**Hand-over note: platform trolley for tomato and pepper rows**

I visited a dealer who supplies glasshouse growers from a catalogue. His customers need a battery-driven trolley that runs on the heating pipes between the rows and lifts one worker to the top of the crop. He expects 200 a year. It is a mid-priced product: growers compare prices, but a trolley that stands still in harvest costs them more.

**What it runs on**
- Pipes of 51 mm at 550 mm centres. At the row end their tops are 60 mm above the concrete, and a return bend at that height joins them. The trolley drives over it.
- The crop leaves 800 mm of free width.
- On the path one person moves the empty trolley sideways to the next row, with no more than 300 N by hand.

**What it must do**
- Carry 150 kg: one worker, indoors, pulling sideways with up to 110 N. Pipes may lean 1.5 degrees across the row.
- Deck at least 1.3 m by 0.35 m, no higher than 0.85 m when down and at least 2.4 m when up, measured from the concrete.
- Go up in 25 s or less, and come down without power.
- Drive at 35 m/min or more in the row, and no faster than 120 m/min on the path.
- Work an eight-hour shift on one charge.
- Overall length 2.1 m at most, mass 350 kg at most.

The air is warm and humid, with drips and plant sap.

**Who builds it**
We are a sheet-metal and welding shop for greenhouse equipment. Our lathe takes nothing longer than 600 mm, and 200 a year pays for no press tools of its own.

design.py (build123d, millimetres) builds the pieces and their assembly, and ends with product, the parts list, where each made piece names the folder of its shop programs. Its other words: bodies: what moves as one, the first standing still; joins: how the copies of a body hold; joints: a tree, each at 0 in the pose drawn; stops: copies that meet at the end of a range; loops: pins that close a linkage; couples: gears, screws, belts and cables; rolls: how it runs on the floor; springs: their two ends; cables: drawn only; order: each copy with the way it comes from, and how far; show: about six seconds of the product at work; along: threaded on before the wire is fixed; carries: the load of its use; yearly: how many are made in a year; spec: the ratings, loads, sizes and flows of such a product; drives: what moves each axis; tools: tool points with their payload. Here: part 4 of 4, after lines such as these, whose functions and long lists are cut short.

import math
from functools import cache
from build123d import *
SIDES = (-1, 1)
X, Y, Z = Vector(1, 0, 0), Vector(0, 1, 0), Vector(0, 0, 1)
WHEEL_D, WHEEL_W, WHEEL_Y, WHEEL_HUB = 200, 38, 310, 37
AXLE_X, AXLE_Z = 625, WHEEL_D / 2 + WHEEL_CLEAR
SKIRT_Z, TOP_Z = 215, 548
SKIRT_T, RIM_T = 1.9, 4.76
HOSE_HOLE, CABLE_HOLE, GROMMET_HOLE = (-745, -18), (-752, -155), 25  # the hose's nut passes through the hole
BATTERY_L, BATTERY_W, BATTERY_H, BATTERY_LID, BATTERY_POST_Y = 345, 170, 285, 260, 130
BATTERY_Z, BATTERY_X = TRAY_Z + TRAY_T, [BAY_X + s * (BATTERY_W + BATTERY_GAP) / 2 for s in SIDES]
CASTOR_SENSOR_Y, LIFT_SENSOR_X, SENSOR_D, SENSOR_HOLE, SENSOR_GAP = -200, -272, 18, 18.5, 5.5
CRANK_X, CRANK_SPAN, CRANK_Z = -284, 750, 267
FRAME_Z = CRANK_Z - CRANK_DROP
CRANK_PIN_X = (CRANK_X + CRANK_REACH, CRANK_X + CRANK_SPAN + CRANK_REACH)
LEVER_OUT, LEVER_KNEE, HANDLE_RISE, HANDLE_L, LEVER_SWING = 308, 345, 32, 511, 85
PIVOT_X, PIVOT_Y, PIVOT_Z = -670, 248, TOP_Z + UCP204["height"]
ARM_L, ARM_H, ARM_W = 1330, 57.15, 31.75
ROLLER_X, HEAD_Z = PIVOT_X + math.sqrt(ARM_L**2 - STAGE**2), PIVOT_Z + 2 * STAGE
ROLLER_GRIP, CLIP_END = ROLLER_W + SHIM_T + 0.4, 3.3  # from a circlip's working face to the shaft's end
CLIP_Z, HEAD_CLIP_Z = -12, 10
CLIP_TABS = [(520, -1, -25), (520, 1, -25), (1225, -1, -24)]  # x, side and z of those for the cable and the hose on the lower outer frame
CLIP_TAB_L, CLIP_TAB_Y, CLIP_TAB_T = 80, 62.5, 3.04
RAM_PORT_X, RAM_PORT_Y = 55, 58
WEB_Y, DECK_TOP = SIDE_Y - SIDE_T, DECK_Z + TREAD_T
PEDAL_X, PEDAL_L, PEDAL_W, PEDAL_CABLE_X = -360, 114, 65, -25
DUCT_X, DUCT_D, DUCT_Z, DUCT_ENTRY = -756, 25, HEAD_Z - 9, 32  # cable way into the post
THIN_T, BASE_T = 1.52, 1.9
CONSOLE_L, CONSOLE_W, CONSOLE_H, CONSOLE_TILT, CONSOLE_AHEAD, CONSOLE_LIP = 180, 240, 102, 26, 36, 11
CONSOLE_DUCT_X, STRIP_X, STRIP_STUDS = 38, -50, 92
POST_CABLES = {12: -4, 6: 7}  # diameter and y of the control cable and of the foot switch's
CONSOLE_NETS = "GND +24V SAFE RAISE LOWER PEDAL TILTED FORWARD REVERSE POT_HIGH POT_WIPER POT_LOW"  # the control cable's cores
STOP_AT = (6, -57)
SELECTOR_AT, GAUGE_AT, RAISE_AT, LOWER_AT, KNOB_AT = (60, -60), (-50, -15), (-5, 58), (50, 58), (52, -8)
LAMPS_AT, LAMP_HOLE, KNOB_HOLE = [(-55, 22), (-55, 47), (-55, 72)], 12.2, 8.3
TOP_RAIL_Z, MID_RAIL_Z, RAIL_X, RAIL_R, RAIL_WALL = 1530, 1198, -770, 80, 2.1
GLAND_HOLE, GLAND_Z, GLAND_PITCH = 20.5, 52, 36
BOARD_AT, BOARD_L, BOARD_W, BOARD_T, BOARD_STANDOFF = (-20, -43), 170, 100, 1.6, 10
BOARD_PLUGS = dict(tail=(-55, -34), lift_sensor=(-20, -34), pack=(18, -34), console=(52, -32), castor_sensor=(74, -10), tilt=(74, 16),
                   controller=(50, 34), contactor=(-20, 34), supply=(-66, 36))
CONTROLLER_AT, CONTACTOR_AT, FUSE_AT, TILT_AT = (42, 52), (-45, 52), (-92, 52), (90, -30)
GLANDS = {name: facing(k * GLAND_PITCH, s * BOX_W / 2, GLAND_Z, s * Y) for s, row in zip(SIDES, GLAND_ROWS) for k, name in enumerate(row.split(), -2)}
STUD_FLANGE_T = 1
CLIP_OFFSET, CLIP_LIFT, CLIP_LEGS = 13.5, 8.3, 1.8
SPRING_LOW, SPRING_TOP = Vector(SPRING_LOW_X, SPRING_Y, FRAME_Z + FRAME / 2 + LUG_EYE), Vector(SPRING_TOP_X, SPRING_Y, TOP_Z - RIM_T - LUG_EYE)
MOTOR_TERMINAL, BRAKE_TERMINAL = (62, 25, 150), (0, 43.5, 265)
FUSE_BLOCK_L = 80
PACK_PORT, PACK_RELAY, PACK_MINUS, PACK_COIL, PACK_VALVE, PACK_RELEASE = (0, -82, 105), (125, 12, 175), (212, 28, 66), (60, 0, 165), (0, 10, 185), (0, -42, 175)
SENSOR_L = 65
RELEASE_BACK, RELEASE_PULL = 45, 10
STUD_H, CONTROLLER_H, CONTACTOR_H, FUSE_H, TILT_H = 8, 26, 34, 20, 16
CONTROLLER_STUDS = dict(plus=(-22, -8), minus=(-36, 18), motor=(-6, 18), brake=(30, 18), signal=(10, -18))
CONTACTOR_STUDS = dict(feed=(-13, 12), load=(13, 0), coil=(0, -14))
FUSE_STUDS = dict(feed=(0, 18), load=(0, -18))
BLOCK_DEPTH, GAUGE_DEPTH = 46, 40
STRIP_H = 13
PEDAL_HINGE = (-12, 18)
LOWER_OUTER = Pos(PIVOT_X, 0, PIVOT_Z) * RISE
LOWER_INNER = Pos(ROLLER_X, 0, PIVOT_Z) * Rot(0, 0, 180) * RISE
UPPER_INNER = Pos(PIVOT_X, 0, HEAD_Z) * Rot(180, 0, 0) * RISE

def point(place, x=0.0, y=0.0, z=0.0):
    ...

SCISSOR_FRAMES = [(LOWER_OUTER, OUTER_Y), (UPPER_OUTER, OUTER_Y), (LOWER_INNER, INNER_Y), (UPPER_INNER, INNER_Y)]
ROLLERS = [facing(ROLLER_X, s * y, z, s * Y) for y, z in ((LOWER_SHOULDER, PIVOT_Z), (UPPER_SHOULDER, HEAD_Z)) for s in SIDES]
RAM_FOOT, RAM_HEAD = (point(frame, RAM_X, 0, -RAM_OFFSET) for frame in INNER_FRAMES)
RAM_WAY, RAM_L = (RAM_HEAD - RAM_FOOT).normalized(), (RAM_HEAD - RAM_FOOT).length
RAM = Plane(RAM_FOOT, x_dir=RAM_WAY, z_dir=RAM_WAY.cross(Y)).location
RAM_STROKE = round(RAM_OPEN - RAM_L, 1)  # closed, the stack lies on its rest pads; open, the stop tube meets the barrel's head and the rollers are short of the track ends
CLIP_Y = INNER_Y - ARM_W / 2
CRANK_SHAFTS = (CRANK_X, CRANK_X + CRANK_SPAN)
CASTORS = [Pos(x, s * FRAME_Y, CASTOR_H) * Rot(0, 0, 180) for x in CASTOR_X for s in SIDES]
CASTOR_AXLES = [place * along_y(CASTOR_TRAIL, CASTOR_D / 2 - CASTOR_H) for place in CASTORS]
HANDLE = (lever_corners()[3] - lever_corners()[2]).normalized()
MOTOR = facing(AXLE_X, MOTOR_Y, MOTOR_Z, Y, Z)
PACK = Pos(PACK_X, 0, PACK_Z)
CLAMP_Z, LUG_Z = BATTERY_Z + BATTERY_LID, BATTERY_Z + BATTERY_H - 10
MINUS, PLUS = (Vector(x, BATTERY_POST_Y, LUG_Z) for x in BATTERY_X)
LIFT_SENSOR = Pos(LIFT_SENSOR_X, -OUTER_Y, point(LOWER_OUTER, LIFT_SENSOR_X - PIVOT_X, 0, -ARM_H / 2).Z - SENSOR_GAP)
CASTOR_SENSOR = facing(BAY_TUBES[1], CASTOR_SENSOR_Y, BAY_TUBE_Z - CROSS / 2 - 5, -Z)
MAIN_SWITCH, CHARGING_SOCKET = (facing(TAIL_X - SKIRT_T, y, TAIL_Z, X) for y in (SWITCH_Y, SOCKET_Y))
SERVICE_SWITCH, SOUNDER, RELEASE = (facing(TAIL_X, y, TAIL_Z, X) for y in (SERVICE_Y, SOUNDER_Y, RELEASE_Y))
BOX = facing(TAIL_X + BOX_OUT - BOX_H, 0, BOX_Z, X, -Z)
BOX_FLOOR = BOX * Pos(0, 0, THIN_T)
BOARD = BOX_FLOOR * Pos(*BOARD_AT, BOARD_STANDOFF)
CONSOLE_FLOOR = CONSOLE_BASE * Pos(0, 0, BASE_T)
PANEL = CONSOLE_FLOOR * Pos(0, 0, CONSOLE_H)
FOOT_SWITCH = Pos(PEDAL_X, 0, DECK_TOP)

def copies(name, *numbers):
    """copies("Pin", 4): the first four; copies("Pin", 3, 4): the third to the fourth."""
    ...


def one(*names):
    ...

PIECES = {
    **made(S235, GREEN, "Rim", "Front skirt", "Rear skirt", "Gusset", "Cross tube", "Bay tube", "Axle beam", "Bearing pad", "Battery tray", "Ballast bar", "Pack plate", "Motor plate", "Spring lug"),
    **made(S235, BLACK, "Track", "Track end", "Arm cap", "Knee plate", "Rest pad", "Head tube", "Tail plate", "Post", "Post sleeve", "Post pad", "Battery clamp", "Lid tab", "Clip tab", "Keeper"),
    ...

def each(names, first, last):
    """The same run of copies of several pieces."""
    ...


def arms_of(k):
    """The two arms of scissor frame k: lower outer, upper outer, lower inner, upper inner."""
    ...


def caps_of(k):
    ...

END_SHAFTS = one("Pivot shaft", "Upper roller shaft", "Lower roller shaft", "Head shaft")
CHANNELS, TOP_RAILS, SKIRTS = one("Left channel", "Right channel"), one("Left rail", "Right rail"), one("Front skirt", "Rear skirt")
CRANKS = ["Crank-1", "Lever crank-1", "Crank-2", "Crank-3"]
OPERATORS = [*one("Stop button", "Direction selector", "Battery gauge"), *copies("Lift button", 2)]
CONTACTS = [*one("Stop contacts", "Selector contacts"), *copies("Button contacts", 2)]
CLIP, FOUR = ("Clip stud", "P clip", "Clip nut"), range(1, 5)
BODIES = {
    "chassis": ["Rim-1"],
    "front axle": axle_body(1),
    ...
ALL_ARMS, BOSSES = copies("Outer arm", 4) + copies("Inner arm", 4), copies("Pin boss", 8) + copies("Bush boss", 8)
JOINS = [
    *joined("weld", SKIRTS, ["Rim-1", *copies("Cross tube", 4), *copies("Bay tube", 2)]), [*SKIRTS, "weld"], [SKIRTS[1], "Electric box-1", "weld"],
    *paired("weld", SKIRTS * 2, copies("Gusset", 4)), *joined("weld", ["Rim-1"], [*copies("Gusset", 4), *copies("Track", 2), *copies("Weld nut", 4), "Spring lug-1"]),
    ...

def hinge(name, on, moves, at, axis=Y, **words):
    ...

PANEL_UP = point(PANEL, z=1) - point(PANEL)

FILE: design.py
JOINTS = [
    hinge("travel", "chassis", "rear axle", (AXLE_X, 0, AXLE_Z)),
    hinge("idle axle", "chassis", "front axle", (-AXLE_X, 0, AXLE_Z)),
    hinge("gearmotor", "chassis", "motor shaft", point(MOTOR)),
    hinge("castor lever", "chassis", "lever", (CRANK_X, 0, CRANK_Z), range=[0, LEVER_SWING]),
    hinge("rear crank shaft", "chassis", "rear cranks", (CRANK_SHAFTS[1], 0, CRANK_Z)),
    hinge("front crank pins", "lever", "castor frame", (CRANK_PIN_X[0], 0, FRAME_Z)),
    *(hinge(f"swivel {k}", "castor frame", f"fork {k}", point(CASTORS[k - 1]), Z) for k in FOUR),
    *(hinge(f"castor wheel {k}", f"fork {k}", f"castor wheel {k}", point(CASTOR_AXLES[k - 1])) for k in FOUR),
    hinge("scissor pivot", "chassis", "lower outer frame", point(LOWER_OUTER), -Y),
    hinge("lower centre pins", "lower outer frame", "lower inner frame", point(LOWER_OUTER, ARM_L / 2)),
    hinge("rear knee pins", "lower outer frame", "upper inner frame", point(LOWER_OUTER, ARM_L)),
    hinge("upper centre pins", "upper inner frame", "upper outer frame", point(UPPER_INNER, ARM_L / 2), -Y),
    hinge("platform pivot", "upper inner frame", "platform", point(UPPER_INNER), -Y),
    *(hinge(f"roller {k}", "lower inner frame" if k < 3 else "upper outer frame", f"roller {k}", point(ROLLERS[k - 1], z=ROLLER_GRIP / 2)) for k in FOUR),
    hinge("ram foot", "lower inner frame", "barrel", RAM_FOOT, -Y),
    {"name": "lift", "type": "slide", "on": "barrel", "moves": "rod", "at": list(RAM_HEAD), "axis": list(RAM_WAY), "range": [0, RAM_STROKE]},
    hinge("pedal", "platform", "pedal", point(FOOT_SWITCH, PEDAL_HINGE[0], 0, PEDAL_HINGE[1]), range=[0, 5], holds_by=one("Foot switch", "Pedal")),
    {"name": "stop button", "type": "slide", "on": "platform", "moves": "stop head", "at": list(point(PANEL, *STOP_AT, 10)), "axis": list(-PANEL_UP), "range": [0, 5], "holds_by": one("Stop button", "Stop head")},
    {"name": "emergency lowering", "type": "slide", "on": "chassis", "moves": "release knob", "at": list(point(RELEASE)), "axis": list(X), "range": [0, RELEASE_PULL], "holds_by": one("Release sleeve", "Release knob")},
]

LOOPS = [
    {"between": ["rear cranks", "castor frame"], "at": [CRANK_PIN_X[1], 0, FRAME_Z], "axis": list(Y)},
    {"between": ["lower inner frame", "upper outer frame"], "at": list(point(LOWER_INNER, ARM_L)), "axis": list(Y)},
    {"between": ["chassis", "roller 1"], "type": "slot", "at": list(point(ROLLERS[0], z=ROLLER_GRIP / 2)), "axis": list(Y), "along": list(X)},
    {"between": ["platform", "roller 3"], "type": "slot", "at": list(point(ROLLERS[2], z=ROLLER_GRIP / 2)), "axis": list(Y), "along": list(X)},
    {"between": ["upper inner frame", "rod"], "at": list(RAM_HEAD), "axis": list(Y)},
]


# ---- Order of assembly

def put(names, way=None, travel=0):
    return {"put": [names] if isinstance(names, str) else list(names), **({"from": list(way), "travel": travel} if way is not None else {})}


def led(names, *moves):
    return {"put": [names] if isinstance(names, str) else list(names), "path": [list(m) for m in moves]}


def group(name, *steps):
    return {"group": name, "steps": list(steps)}


def outward(names, travel, sign=1):
    """Copies that alternate between the -y and the +y side, each from its own side."""
    return [put(names[k::2], sign * s * Y, travel) for k, s in enumerate(SIDES)]


def scissor_frame(k, name):
    frame, arms = SCISSOR_FRAMES[k - 1][0], arms_of(k)
    along, bosses, bushes = point(frame, 1) - point(frame), BOSSES[4 * k - 4:4 * k], copies("Arm bush", 4 * k - 11, 4 * k - 8)
    if k < 3:
        first = [put(END_SHAFTS[k - 1]), *outward(arms, 150)]
        last = [put(copies("Rest pad", 4), Z, 20), put(copies("Clip tab", 3), -Z, 20), put(copies("Clip stud", 3), Z, 20)] if k == 1 else []
    else:
        first = [put(f"Ram beam-{k - 2}"), *outward(copies("Ram lug", 2 * k - 5, 2 * k - 4), 90), *outward(arms, 60), put(END_SHAFTS[k - 1], Y, 560)]
        straps, up = copies("Arm strap", 4 * k - 11, 4 * k - 8), point(frame, z=1) - point(frame)
        last = [put(straps[::2], -up, 20), put(straps[1::2], up, 20), put(copies("Rest pad", 5, 6), Z, 20) if k == 3 else put(copies("Clip stud", 4, 6), Y, 20), put(bushes[:2], -Y, 45), put(bushes[2:], Y, 45)]
    return group(name, *first, put(bosses[:2], -Y, 50), put(bosses[2:], Y, 50), put(caps_of(k), along, 20), *last)


def axle_steps(k):
    a, b = 2 * k - 1, 2 * k
    sprocket_steps = [put("Guard back-1", Y, 520), put("Sprocket key-1", Z, 20), put("Axle sprocket-1", -Y, 260), put("Axle sprocket screw-1", Z, 25)] if k == 2 else []
    return [group(f"axle {k}", put(f"Axle-{k}"), *sprocket_steps, *(put([f"Axle bearing-{n}", f"Axle bearing ring-{n}"], s * Y, 200) for n, s in zip((a, b), SIDES)),
                  put(copies("Grub screw", a, b), -Z, 30), put(copies("Wheel key", a, b), Z, 20)),
            put(f"@axle {k}", -Z, 150), put(copies("Washer M10", 4 * k - 3, 4 * k), -Z, 20), put(copies("Axle bearing bolt", 4 * k - 3, 4 * k), -Z, 45),
            *outward(copies("Rail roller", a, b), 150), *(put([f"Wheel disc-{n}", f"Tyre-{n}"], s * Y, 60) for n, s in zip((a, b), SIDES)),
            *outward(copies("Wheel washer", a, b), 15), *outward(copies("Lock washer", a, b), 15), *outward(copies("Wheel bolt", a, b), 35)]


def crank_steps(k):
    a, b, aside = 2 * k - 1, 2 * k, SIDES[k - 1] * 45 * X
    screws, nuts = copies("Crank bearing screw", 4 * k - 3, 4 * k), copies("Crank bearing nut", 4 * k - 3, 4 * k)
    return [group(f"cranks {k}", put(f"Crank shaft-{k}"), *outward(CRANKS[a - 1:b], 70),
                  *(put([f"Crank bearing-{n}", f"Crank bearing ring-{n}"], s * Y, 35) for n, s in zip((a, b), SIDES)), put(copies("Grub screw", a + 4, b + 4), -Z, 30)),
            put(f"@cranks {k}", -Z, 330), put(screws[:2], -Y, 35), put(screws[2:], Y, 35), led(nuts[:2], 15 * Y, aside, -300 * Z), led(nuts[2:], -15 * Y, aside, -300 * Z)]


ARM_WAY, REFLECTOR_OUT = point(LOWER_OUTER, 1) - point(LOWER_OUTER), (X + Y).normalized()
LEFT_PINS, RIGHT_PINS = (1, 2, 5, 6), (3, 4, 7, 8)

ORDER = [
    put("Rim-1"), put("Front skirt-1", -X - Y, 200), put("Rear skirt-1", X + Y, 200),
    put([*copies("Gusset", 4), *copies("Weld nut", 4), "Spring lug-1"], -Z, 340),
    group("electric box", put("Electric box-1"), put(copies("Unit stud", 8) + copies("Board stud", 6), -X, 20), put(copies("Lid tab", 2), X, 15)), put("@electric box", X, 110),
    put(copies("Bay tube", 2), -Z, 90), put("Battery tray-1", -Z, 80), put(copies("Ballast bar", 3), -Z, 30),
    put(copies("Cross tube", 4), -Z, 50), put("Pack plate-1", Z, 310), put("Motor plate-1", Z, 310), put(copies("Axle beam", 4), -Z, 30), put(copies("Bearing pad", 4), -Z, 30),
    put(copies("Track", 2), Z, 30), put(copies("Track end", 2), Z, 80),
    put(one("Power pack", "Oil tank"), Z, 310), put(copies("Pack bolt", 2), -Z, 30),
    *axle_steps(1), *axle_steps(2), *crank_steps(1), *crank_steps(2),
    led("Sensor nut-4", 20 * Z, 40 * Y, 280 * Z), put("Proximity switch-2", -Z, 120), put("Sensor nut-3", -Z, 60),
    group("castor frame", put("Castor bar-1"), put(copies("Castor cross bar", 2), Y, 30), put("Castor bar-2", Y, 30), put("Spring eye-1", Z, 30),
          *(put(each(("Castor head", "Castor seal", "Castor fork", "Castor wheel", "Castor tyre"), k, k), -Z, 60) for k in FOUR), put(copies("Castor nut", 4), Z, 25)),
    put("@castor frame", -Z, 100), led(copies("Crank washer", 4), 50 * X, -120 * Z), *outward(copies("Crank pin", 4), 60), *outward(copies("Circlip 12", 4), 10, -1),
    led("Return spring-1", 25 * Y, -400 * Z),
    put(copies("Guard screw", 5, 6), Y, 15), put(one("Gearmotor", "Gearmotor shaft"), Z, 270), put(copies("Washer M8", 4), -Y, 15), put(copies("Motor bolt", 4), -Y, 30),
    put("Motor sprocket-1", -Y, 40), put("Motor sprocket screw-1", Z, 20), {"put": ["Chain-1"], "in_place": "threaded"},
    put("Chain guard-1", Z, 500), put(copies("Guard screw", 4), -Y, 15),
    put("Reflector-1", REFLECTOR_OUT, 20), put(copies("Reflector screw", 2), REFLECTOR_OUT, 25), put(copies("Reflector nut", 2), -REFLECTOR_OUT, 15),
    led(one("Main switch", "Charging socket"), -110 * X, 120 * Z), put(copies("Panel nut", 2), X, 45),
    put(one("Service switch", "Sounder", "Release sleeve", "Release knob"), X, 60), led(one("Service contacts", "Sounder nut", "Release nut"), -80 * X, 120 * Z),
    put("Sensor nut-2", Z, 20), put("Proximity switch-1", -Z, 40), led("Sensor nut-1", -50 * Z, -60 * X, 120 * Z),
    *(led(copies("Cable gland", first, first + 4), s * 12 * Y, -260 * Z) for first, s in zip((1, 6), SIDES)),
    *(led(copies("Gland nut", first, first + 4), -s * 50 * Y, 80 * X) for first, s in zip((1, 6), SIDES)),
    put(copies("Standoff", 6), X, 110), put(one("Control board", "Motor controller", "Contactor", "Main fuse", "Tilt switch"), X, 110), put(copies("Board screw", 6) + copies("Unit nut", 8), X, 110),
    group("lid", put("Box lid-1"), put("Wedge stud-1", -X, 30)), put("@lid", X, 30), put(copies("Lid screw", 4), X, 15), put("Service wedge-1", X, 30), put("Wing nut-1", X, 20),
    put(copies("Battery", 2), Z, 340), put("Battery clamp-1", Z, 80), put(copies("Tie rod", 2), Z, 320), put(copies("Tie rod nut", 4)[1::2], -Z, 20), put(copies("Tie rod nut", 4)[::2], Z, 20),
    put("Terminal fuse-1", Z, 70), group("front cover", put("Front cover-1"), put(copies("Grommet", 2), Z, 15)), put("@front cover", Z, 80),
    put(one("Battery cover", "Drive cover"), Z, 80), put(copies("Cover screw", 12), Z, 20),
    scissor_frame(1, "lower outer"), scissor_frame(2, "upper outer"), scissor_frame(3, "lower inner"), scissor_frame(4, "upper inner"),
    *(group(f"roller {k}", put(f"Scissor roller-{k}"), put(f"Roller bush-{k}", Y, 25)) for k in FOUR),
    group("ram", put(one("Ram barrel", "Ram rod")), *outward(copies("Ram bush", 4), 40)),
    group("scissors", put("@lower inner"), put("@ram", Z, 120), put("Ram pin-1", -Y, 200), *outward(copies("Circlip 25", 2), 10),
          {**led("@lower outer", 1400 * (point(LOWER_INNER, 1) - point(LOWER_INNER))), "turn": {"at": list(point(LOWER_OUTER, ARM_L / 2)), "axis": list(-Y), "angle": 25}},
          put(copies("P clip", 3), ARM_WAY.cross(Y), 12), put(copies("Clip nut", 3), ARM_WAY.cross(Y), 12),
          put("@upper inner", Z, 120), put("Ram pin-2", -Y, 200), *outward(copies("Circlip 25", 3, 4), 10), put(copies("P clip", 4, 6), Y, 20), put(copies("Clip nut", 4, 6), Y, 15),
          led("@upper outer", 70 * ARM_WAY, 150 * Z),
          *(put([f"Thrust washer-{n}", f"Thrust washer-{n + 2}"], way, 110) for n, way in ((1, -Z), (2, X), (5, Z), (6, -X))),
          *(put([f"Scissor pin-{n}" for n in numbers], s * Y, 100) for numbers, s in zip((LEFT_PINS, RIGHT_PINS), SIDES)),
          *(led(f"Shim ring-{n}", -s * 7 * Y, 110 * way) for numbers, s in zip((LEFT_PINS, RIGHT_PINS), SIDES) for n, way in zip(numbers, (-Z, X, Z, X + Z))),
          *(put([f"Circlip 20-{n}" for n in numbers], -s * Y, 10) for numbers, s in zip((LEFT_PINS, RIGHT_PINS), SIDES)),
          *(put(f"@roller {k}", s * Y, 30) for k, s in zip(FOUR, SIDES * 2)), *outward(copies("Shim ring", 9, 12), 10), *outward(copies("Circlip 20", 9, 12), 10)),
    led("@scissors", 90 * X, 150 * Z),
    *(put([f"Pivot bearing-{n}", f"Pivot bearing ring-{n}"], s * Y, 60) for n, s in zip((1, 2), SIDES)), put(copies("Grub screw", 9, 10), Z, 30),
    put(copies("Washer M10", 9, 12), Z, 20), put(copies("Pivot bearing bolt", 4), Z, 45),
    group("lever", put("Lever-1"), put("Grip-1", HANDLE, 130)), led("@lever", 12 * X, 300 * Z), put(copies("Lever nut", 2), -Z, 380), led(copies("Lever bolt", 2), -110 * Y, -380 * Z),
    group("platform frame", put("Head tube-1"), *outward(CHANNELS, 40), *outward(copies("Head boss", 2), 40, -1), put("Cross rib-1", Z, 30), put("Tail plate-1", X, 20),
          put(copies("Spigot", 2), Z, 70), put(copies("Deck rib", 4), Z, 30), put([*copies("Post sleeve", 2), "Post pad-1"], Z, 70),
          *outward(copies("Head bush", 2), 30, -1), put("Entry bush-1", X, 15)),
    put("@platform frame", Z, 100), *outward(copies("Head bolt", 2), 60), put(copies("Keeper", 2), -Z, 20), put(copies("Keeper screw", 2), -Z, 25),
    group("deck", put("Deck-1"), put(copies("Clinch nut", 2), -Z, 15)), put("@deck", Z, 110), put(copies("Rivet", 4), -Y, 20), put(copies("Rivet", 5, 8), Y, 20),
    put("Post bush-1", Z, 15), put(one("Foot switch", "Pedal"), Z, 30), put(copies("Foot switch screw", 2), Z, 35),
    group("console base", put("Console base-1"), put(copies("Strip stud", 2), -PANEL_UP, 20)),
    group("post", put("Post-1"), put("Foot plate-1", -Z, 20), put(copies("Post stud", 2), -Z, 20), put("@console base", PANEL_UP, 30), put("Tool box-1", X, 60),
          put(one("Terminal strip", "Relief bush"), PANEL_UP, 20), put(copies("Strip nut", 2), PANEL_UP, 20)),
    put("@post", Z, 60), put(copies("Post screw", 2), Z, 25), led(copies("Post nut", 2), -55 * Z, -160 * X),
    *(group(f"rail {k}", put(TOP_RAILS[k - 1]), put(f"Middle rail-{k}", -X, 30), put(copies("Rail plate", 2 * k - 1, 2 * k), -s * Y, 15)) for k, s in zip((1, 2), SIDES)),
    *(led(f"@rail {k}", 72 * Z, s * 150 * Y) for k, s in zip((1, 2), SIDES)),
    put(copies("Rail bolt", 4), -Y, 65), put(copies("Rail nut", 4), Y, 20), put(copies("Leg pin", 2), X, 40),
    group("console", put("Console-1"), put(copies("Lid tab", 3, 4), -PANEL_UP, 15), put("Potentiometer-1", -PANEL_UP, 120), put("Potentiometer nut-1", PANEL_UP, 25), put("Speed knob-1", PANEL_UP, 25),
          put("Knob screw-1", Y.cross(PANEL_UP), 15), put([*OPERATORS, "Stop head-1"], PANEL_UP, 25), put([*CONTACTS, "Panel nut-3"], -PANEL_UP, 120), put(copies("Lamp", 3), PANEL_UP, 30), put(copies("Lamp nut", 3), -PANEL_UP, 120)),
    put("@console", PANEL_UP, 40), put(copies("Console screw", 4), -PANEL_UP, 15),
]


# ---- Cables and hose

def cable(d, colour, *corners, body="chassis", radius=None):
    """A run through these corners, rounded to this radius or a little over three diameters. A body's name before a corner puts it, and those that follow, on that body."""
    points = []
    for corner in corners:
        if isinstance(corner, str):
            body = corner
        else:
            points.append((body, Vector(corner)))
    ways = [(q - p).normalized() for (_, p), (_, q) in zip(points, points[1:])]
    through = [(*points[0], ways[0])]
    for (body, p), a, b in zip(points[1:], ways, ways[1:]):
        reach = (radius or 3.2 * d) * math.tan(math.radians(a.get_angle(b) / 2))
        through += [(body, p - a * reach, a), (body, p + b * reach, b)] if reach > 0.5 else [(body, p, a)]
    through.append((*points[-1], ways[-1]))
    return {"d": d, "finish": f"{colour} rubber", "through": [[body, [round(c, 1) for c in p], [round(c, 3) for c in way]] for body, p, way in through]}


def stud(unit, height, at=(0, 0)):
    return point(BOX_FLOOR, unit[0] + at[0], unit[1] + at[1], height + STUD_H)


def plug(name):
    return point(BOARD, *BOARD_PLUGS[name], BOARD_T)


def level(p, z):
    return Vector(p.X, p.Y, z)


def in_box(p, height):
    """The place over p that is this far from the box's floor."""
    return Vector(point(BOX).X + height, p.Y, p.Z)


def arch(a, b, height):
    """Out from one terminal in the box, across at this height, and back onto another."""
    return a, in_box(a, height), in_box(b, height), b


def through_gland(terminal, name, lane):
    """From a terminal in the box out through this gland, to a corner this far from the wall."""
    place = BOX * GLANDS[name]
    return terminal, point(place, z=-20), point(place, z=lane)


def from_plug(name, lane):
    return plug(name), *through_gland(in_box(plug(name), GLAND_Z), name, lane)


def run_to(corners, x):
    return *corners, (x, corners[-1].Y, corners[-1].Z)


def spliced(first, second):
    """Two runs as one cable, which finds its own curve between them."""
    return {**first, "through": first["through"] + second["through"]}


def to_control(at, depth, nets):
    """One wire for each net, from its pole of the console's terminal strip to the back of a control."""
    wires = []
    for k, net in enumerate(nets.split()):
        y, x = 6.4 * (CONSOLE_NETS.split().index(net) - 5.5), at[0] + 4 * k - 2 * nets.count(" ")
        corners = (STRIP_X + 4, y, STRIP_H), (STRIP_X + 4, y, 26), (x, at[1], 44), (x, at[1], CONSOLE_H - depth)
        wires.append(cable(2.5, {"GND": "black", "+24V": "red", "SAFE": "red"}.get(net, "blue"), *(point(CONSOLE_FLOOR, *c) for c in corners), body="platform"))
    return wires


def up_the_post(d):
    """Under the head shaft, into the head tube, up the post, through the relief bush and onto the terminal strip."""
    y, low = POST_CABLES[d], HEAD_Z - 19
    console = [point(CONSOLE_FLOOR, x, y, z) for x, z in ((CONSOLE_DUCT_X, -25), (CONSOLE_DUCT_X, 55), (STRIP_X - 4, 55), (STRIP_X - 4, STRIP_H))]
    return (PIVOT_X + 40, y, low), (DUCT_X, y, low), (DUCT_X, y, TOP_RAIL_Z + 70), *console


def in_clip(k, along=0):
    """The middle of P-clip k on the lower outer frame."""
    x, s, z = CLIP_TABS[k - 1]
    return point(LOWER_OUTER, x + along, s * (CLIP_TAB_Y + CLIP_OFFSET), z + CLIP_TAB_T + STUD_FLANGE_T + CLIP_LIFT)


def onto_scissors(hole, lean, k):
    """Aslant through the cover, over the pivot shaft and along the lower outer frame to clip k. lean: x and y for each millimetre of height."""
    at = lambda z: Vector(*hole, TOP_Z) + Vector(*lean, 1) * (z - TOP_Z)
    return at(TOP_Z - 75), at(PIVOT_Z + 24), "lower outer frame", point(LOWER_OUTER, 15, in_clip(k).Y, 24), point(LOWER_OUTER, 100, in_clip(k).Y, 21), in_clip(k, -300), in_clip(k)


CONTROLLER = {name: stud(CONTROLLER_AT, CONTROLLER_H, at) for name, at in CONTROLLER_STUDS.items()}
CONTACTOR = {name: stud(CONTACTOR_AT, CONTACTOR_H, at) for name, at in CONTACTOR_STUDS.items()}
FUSE = {name: stud(FUSE_AT, FUSE_H, at) for name, at in FUSE_STUDS.items()}
CHARGE_FEED, MAIN_PLUS = (PLUS + s * FUSE_BLOCK_L / 2 * Y for s in SIDES)
SWITCH_IN, SWITCH_OUT = (point(MAIN_SWITCH, s * 12, 0, -59) for s in SIDES)
CHARGE_MINUS, CHARGE_PLUS = (point(CHARGING_SOCKET, s * 8, 0, -48) for s in SIDES)
RELAY_IN, RELAY_OUT = (point(PACK, PACK_RELAY[0], s * PACK_RELAY[1], PACK_RELAY[2]) for s in (1, -1))
PUMP_MINUS, PUMP_PLUS = (point(PACK, PACK_MINUS[0], s * PACK_MINUS[1], PACK_MINUS[2]) for s in (1, -1))
COIL, VALVE, PORT, RELEASE_VALVE = (point(PACK, *at) for at in (PACK_COIL, PACK_VALVE, PACK_PORT, PACK_RELEASE))
SERVICE_LEAD, SOUNDER_LEAD, RELEASE_LEAD = point(SERVICE_SWITCH, z=-SKIRT_T - BLOCK_DEPTH), point(SOUNDER, z=-GAUGE_DEPTH), point(RELEASE, z=-RELEASE_BACK)
MOTOR_LEAD, BRAKE_LEAD = point(MOTOR, *MOTOR_TERMINAL), point(MOTOR, *BRAKE_TERMINAL)
LIFT_LEAD, CASTOR_LEAD = point(LIFT_SENSOR, z=-SENSOR_L), point(CASTOR_SENSOR, z=-SENSOR_L)
UPPER_RUN = [point(UPPER_INNER, x, CLIP_Y - STUD_FLANGE_T - CLIP_LIFT, z) for x, z in
             ((1290, -40), (1270, -40), (1230, CLIP_Z - CLIP_OFFSET), (1150, CLIP_Z - CLIP_OFFSET), (1060, -34), (960, -34), (860, CLIP_Z - CLIP_OFFSET), (520, CLIP_Z - CLIP_OFFSET),
              (260, HEAD_CLIP_Z - CLIP_OFFSET), (170, HEAD_CLIP_Z - CLIP_OFFSET))]
KNEE_LOOP = [point(LOWER_OUTER, x, in_clip(3).Y, z) for x, z in ((1300, -40), (ARM_L + 40, -40), (ARM_L + 40, 0))]
PEDAL_LEAD = point(FOOT_SWITCH, PEDAL_CABLE_X)

# Supply rails
#   24 V battery: two 12 V 110 Ah batteries in series, through the 80 A fuse on the plus post, the keyed main switch and the 50 A fuse; 10 mm2.
#     The 50 A fuse goes first, and lies in the tail with all the switchgear; jump leads on its stud and the controller's minus raise the lift off a dead battery.
#   24 V charging: 11 A from the socket through the post's 20 A fuse; 2.5 mm2. Both poles are wired, and none lies on the chassis. The gas leaves by the lever's slot.
#   24 V power: behind the main contactor; 45 A peak to the motor controller or 30 A to the pump; 10 mm2.
#   24 V control: from the main fuse through the control board's 4 A fuse, 2.4 A at most; the stop button cuts it, and with it the contactor, the brake and the valve.
# Loads and inputs
#   Travel motor, 19 A: motor controller, 2 x 4 mm2.  Brake, 0.6 A: the controller's brake output, 2 x 0.75 mm2.  Contactor coil, 0.3 A: the stop button's return, 2 x 0.5 mm2.
#   Foot switch: relay K2, the controller's run input. When it opens, the controller slows at 0.5 m/s2 and sets the brake at rest; at 'off' the brake stays set.
#   Pump motor, 30 A: its start relay, 10 mm2.  Start relay, 0.7 A, and lowering valve, 0.75 A: relays K3 and K5, 4 x 0.75 mm2.
#   Castor switch: relay K1, which frees travel and lifting.  Tilt switch: relay K4, which stops lifting, and travel with the deck raised, and lights its lamp.
#   Lift switch: relay K6, which lets it drive tilted only with the deck down, and the controller's full-speed input.  Each has 3 x 0.34 mm2.  The drives have no encoder and no fan.
#   Service switch, beside the console's lift buttons, and sounder, on while it is tilted or coming down: 5 x 0.5 mm2.
#   Stop button, foot switch, selector, lift buttons, speed knob, lamps and gauge: the terminal strip, and 12 x 0.75 mm2 down the post and the scissors.
CABLES = [
    cable(7, "black", (BATTERY_X[0] + 9, -BATTERY_POST_Y, LUG_Z), (BATTERY_X[1] - 9, -BATTERY_POST_Y, LUG_Z)),
    cable(7, "red", MAIN_PLUS, PLUS + 70 * Y, (300, 200, 522), (560, 200, 522), SWITCH_IN - 110 * X + 17 * Z, SWITCH_IN - 50 * X, SWITCH_IN),
    cable(7, "red", *through_gland(FUSE["feed"], "feed", 50), (725, 170, 480), SWITCH_OUT - 39 * X, SWITCH_OUT),
    cable(7, "red", *arch(FUSE["load"], CONTACTOR["feed"], 68)),
    cable(7, "red", *arch(CONTACTOR["load"], CONTROLLER["plus"], 68)),
    cable(7, "red", *through_gland(CONTACTOR["load"], "pump", 51), (680, 186, 440), (-300, 186, 440), level(RELAY_IN + 90 * Y, 480), level(RELAY_IN, 480), RELAY_IN),
    cable(7, "red", RELAY_OUT, level(RELAY_OUT, 460), level(PUMP_PLUS + 33 * X, 460), PUMP_PLUS + 33 * X, PUMP_PLUS),
    cable(7, "black", *through_gland(CONTROLLER["minus"], "minus", 60), (700, 212, 355), (520, 205, 355), (330, 205, 465), (230, 186, 465), (-30, 186, 465), MINUS + 56 * Y, MINUS + 9 * Y),
    cable(7, "black", MINUS - 9 * X, MINUS - 90 * X, level(PUMP_MINUS + 48 * X, LUG_Z), PUMP_MINUS + 48 * X, PUMP_MINUS),
    cable(4, "red", CHARGE_PLUS, CHARGE_PLUS - 25 * X, (700, 120, 535), (250, 70, 535), (130, 70, LUG_Z), PLUS - 60 * Y, CHARGE_FEED),
    cable(4, "black", CHARGE_MINUS, CHARGE_MINUS - 25 * X, (700, 104, 535), (250, 58, 535), (130, 58, LUG_Z), MINUS - 72 * Y, MINUS - 9 * Y),
    cable(10, "black", *through_gland(CONTROLLER["motor"], "motor", 60), (708, 195, 319), (708, 110, 319), MOTOR_LEAD + 58 * X, MOTOR_LEAD),
    cable(6, "black", *through_gland(CONTROLLER["brake"], "brake", 47), (692, 175, 283), BRAKE_LEAD + 23.5 * X, BRAKE_LEAD),
    cable(7, "grey", *from_plug("tail", 50), (725, -170, 480), (725, -100, 480), SERVICE_LEAD - 52 * X, SERVICE_LEAD),
    cable(4, "grey", SERVICE_LEAD, SERVICE_LEAD - 20 * Y - 22 * X, SOUNDER_LEAD - 28 * X, SOUNDER_LEAD),
    cable(7, "grey", *run_to(from_plug("pack", 53), -330), level(COIL - 150 * Y, 470), level(COIL, 470), COIL),
    cable(5, "grey", COIL + 12 * Y, level(COIL + 12 * Y, 466), level(VALVE, 466), VALVE),
    cable(6, "grey", *run_to(from_plug("lift_sensor", 53), -215), LIFT_LEAD - 60 * Z, LIFT_LEAD),
    cable(6, "grey", *run_to(from_plug("castor_sensor", 55), 720), (560, CASTOR_SENSOR_Y, 300), (300, CASTOR_SENSOR_Y, 300), CASTOR_LEAD + 40 * Z + 60 * X, CASTOR_LEAD + 40 * Z, CASTOR_LEAD),
    cable(5, "grey", *arch(plug("controller"), CONTROLLER["signal"], 55)),
    cable(4, "grey", *arch(plug("contactor"), CONTACTOR["coil"], 58)),

    cable(4, "grey", *arch(plug("tilt"), stud(TILT_AT, TILT_H), 42)),
    cable(3, "red", *arch(plug("supply") + 2 * Z, FUSE["load"], 42)),
    cable(3, "black", *arch(plug("supply") - 2 * Z, CONTROLLER["minus"], 86)),
    spliced(cable(12, "black", *from_plug("console", 66), (600, -225, 325), (-600, -225, 325), (-740, -190, 370), *onto_scissors(CABLE_HOLE, (0.33, 0.45), 1),
                  in_clip(1, 530), in_clip(3, -35), in_clip(3, 30), *KNEE_LOOP),
            cable(12, "black", "upper inner frame", *UPPER_RUN, "platform", *up_the_post(12))),
    cable(6, "black", PEDAL_LEAD, PEDAL_LEAD - 30 * Z, *up_the_post(6), body="platform"),
    *(wire for at, nets in ((STOP_AT, "+24V SAFE"), (SELECTOR_AT, "SAFE FORWARD REVERSE"), (RAISE_AT, "SAFE RAISE"), (LOWER_AT, "SAFE LOWER")) for wire in to_control(at, THIN_T + BLOCK_DEPTH, nets)),
    *(wire for at, nets in zip(LAMPS_AT, ("GND FORWARD", "GND REVERSE", "GND TILTED")) for wire in to_control(at, 24, nets)),
    *to_control(GAUGE_AT, GAUGE_DEPTH, "GND +24V"), *to_control(KNOB_AT, THIN_T + 10, "POT_HIGH POT_WIPER POT_LOW"),
    # The red knob in the tail opens the emergency lowering valve by this cable, with no power and no tool.
    cable(6, "black", RELEASE_LEAD, RELEASE_LEAD - 110 * X, (480, -190, 525), (-340, -190, 525), level(RELEASE_VALVE, 525), RELEASE_VALVE, radius=70),
    # Thermoplastic hydraulic hose SAE 100R7, DN5, 210 bar, which may bend to a radius of 25; its loop between the clip and the ram rolls as the scissors open.
    cable(11, "black", PORT, PORT - 53 * Y, (-760, PORT.Y - 53, PORT.Z), *onto_scissors(HOSE_HOLE, (0.45, 0.4), 2), in_clip(2, 400),
          "barrel", point(RAM, 520, RAM_PORT_Y), point(RAM, RAM_PORT_X + 30, RAM_PORT_Y), radius=45),
]

RUN = 700

product = {
    "name": "Greenhouse pipe-rail trolley",
    "yearly": 200,
    "pieces": PIECES,
    "bodies": BODIES,
    "joins": JOINS,
    "joints": JOINTS,
    "loops": LOOPS,
    "stops": [{"joint": "castor lever", "at": at, "between": one("Lever", "Rim")} for at in (0, LEVER_SWING)],
    "couples": [{"follows": "gearmotor", "drive": "travel", "between": one("Motor sprocket", "Axle sprocket"), "belt": "Chain-1"}],
    "springs": [{"copy": "Return spring-1", "from": ["castor frame", list(SPRING_LOW)], "to": ["chassis", list(SPRING_TOP)]}],
    "drives": [
        # 370 W at 3000 rpm is 1.18 N m; through 15:1 and 14:12 at 87% that is 17.9 N m at 171 rpm: 43 m/min on the pipes, and 108 m/min with 179 N of pull on the floor wheels.
        {"joint": "travel", "by": one("Gearmotor", "Gearmotor shaft"), "rated": 17.9, "peak": 38, "speed": 1028, "brake": True},
        # A 50 bore gives 24.5 kN at 125 bar and 26.5 kN at the relief valve's 135, which refuses a load over about 200 kg; 1.9 l/min lifts the deck in 15 s.
        # Its weight lowers it, and the brake is the check valve
        {"joint": "lift", "by": one("Ram barrel", "Ram rod"), "rated": 24500, "peak": 26500, "speed": 16, "brake": True},
    ],
    "tools": [{"on": "Deck-1", "at": [-40, 0, DECK_TOP], "payload_kg": 150}],
    "rolls": {"along": list(X), "wheels": [[f"castor wheel {k}", f"Castor tyre-{k}"] for k in FOUR]},
    "carries": [{"on": ["Deck-1"], "newtons": 1470}],
    "cables": CABLES,
    "order": ORDER,
    "show": [
        {"move": {"castor lever": LEVER_SWING}, "seconds": 1},
        {"move": {"roll": -RUN, "travel": -360 * RUN / (math.pi * WHEEL_D), "idle axle": -360 * RUN / (math.pi * WHEEL_D)}, "seconds": 1.5},
        {"move": {"lift": RAM_STROKE}, "seconds": 2},
        {"move": {"lift": 0}, "seconds": 1.5},
        {"move": {"castor lever": 0}, "seconds": 0.8},
    ],
    "spec": {"grams": 335000, "volts": 24, "watts": 870},
}
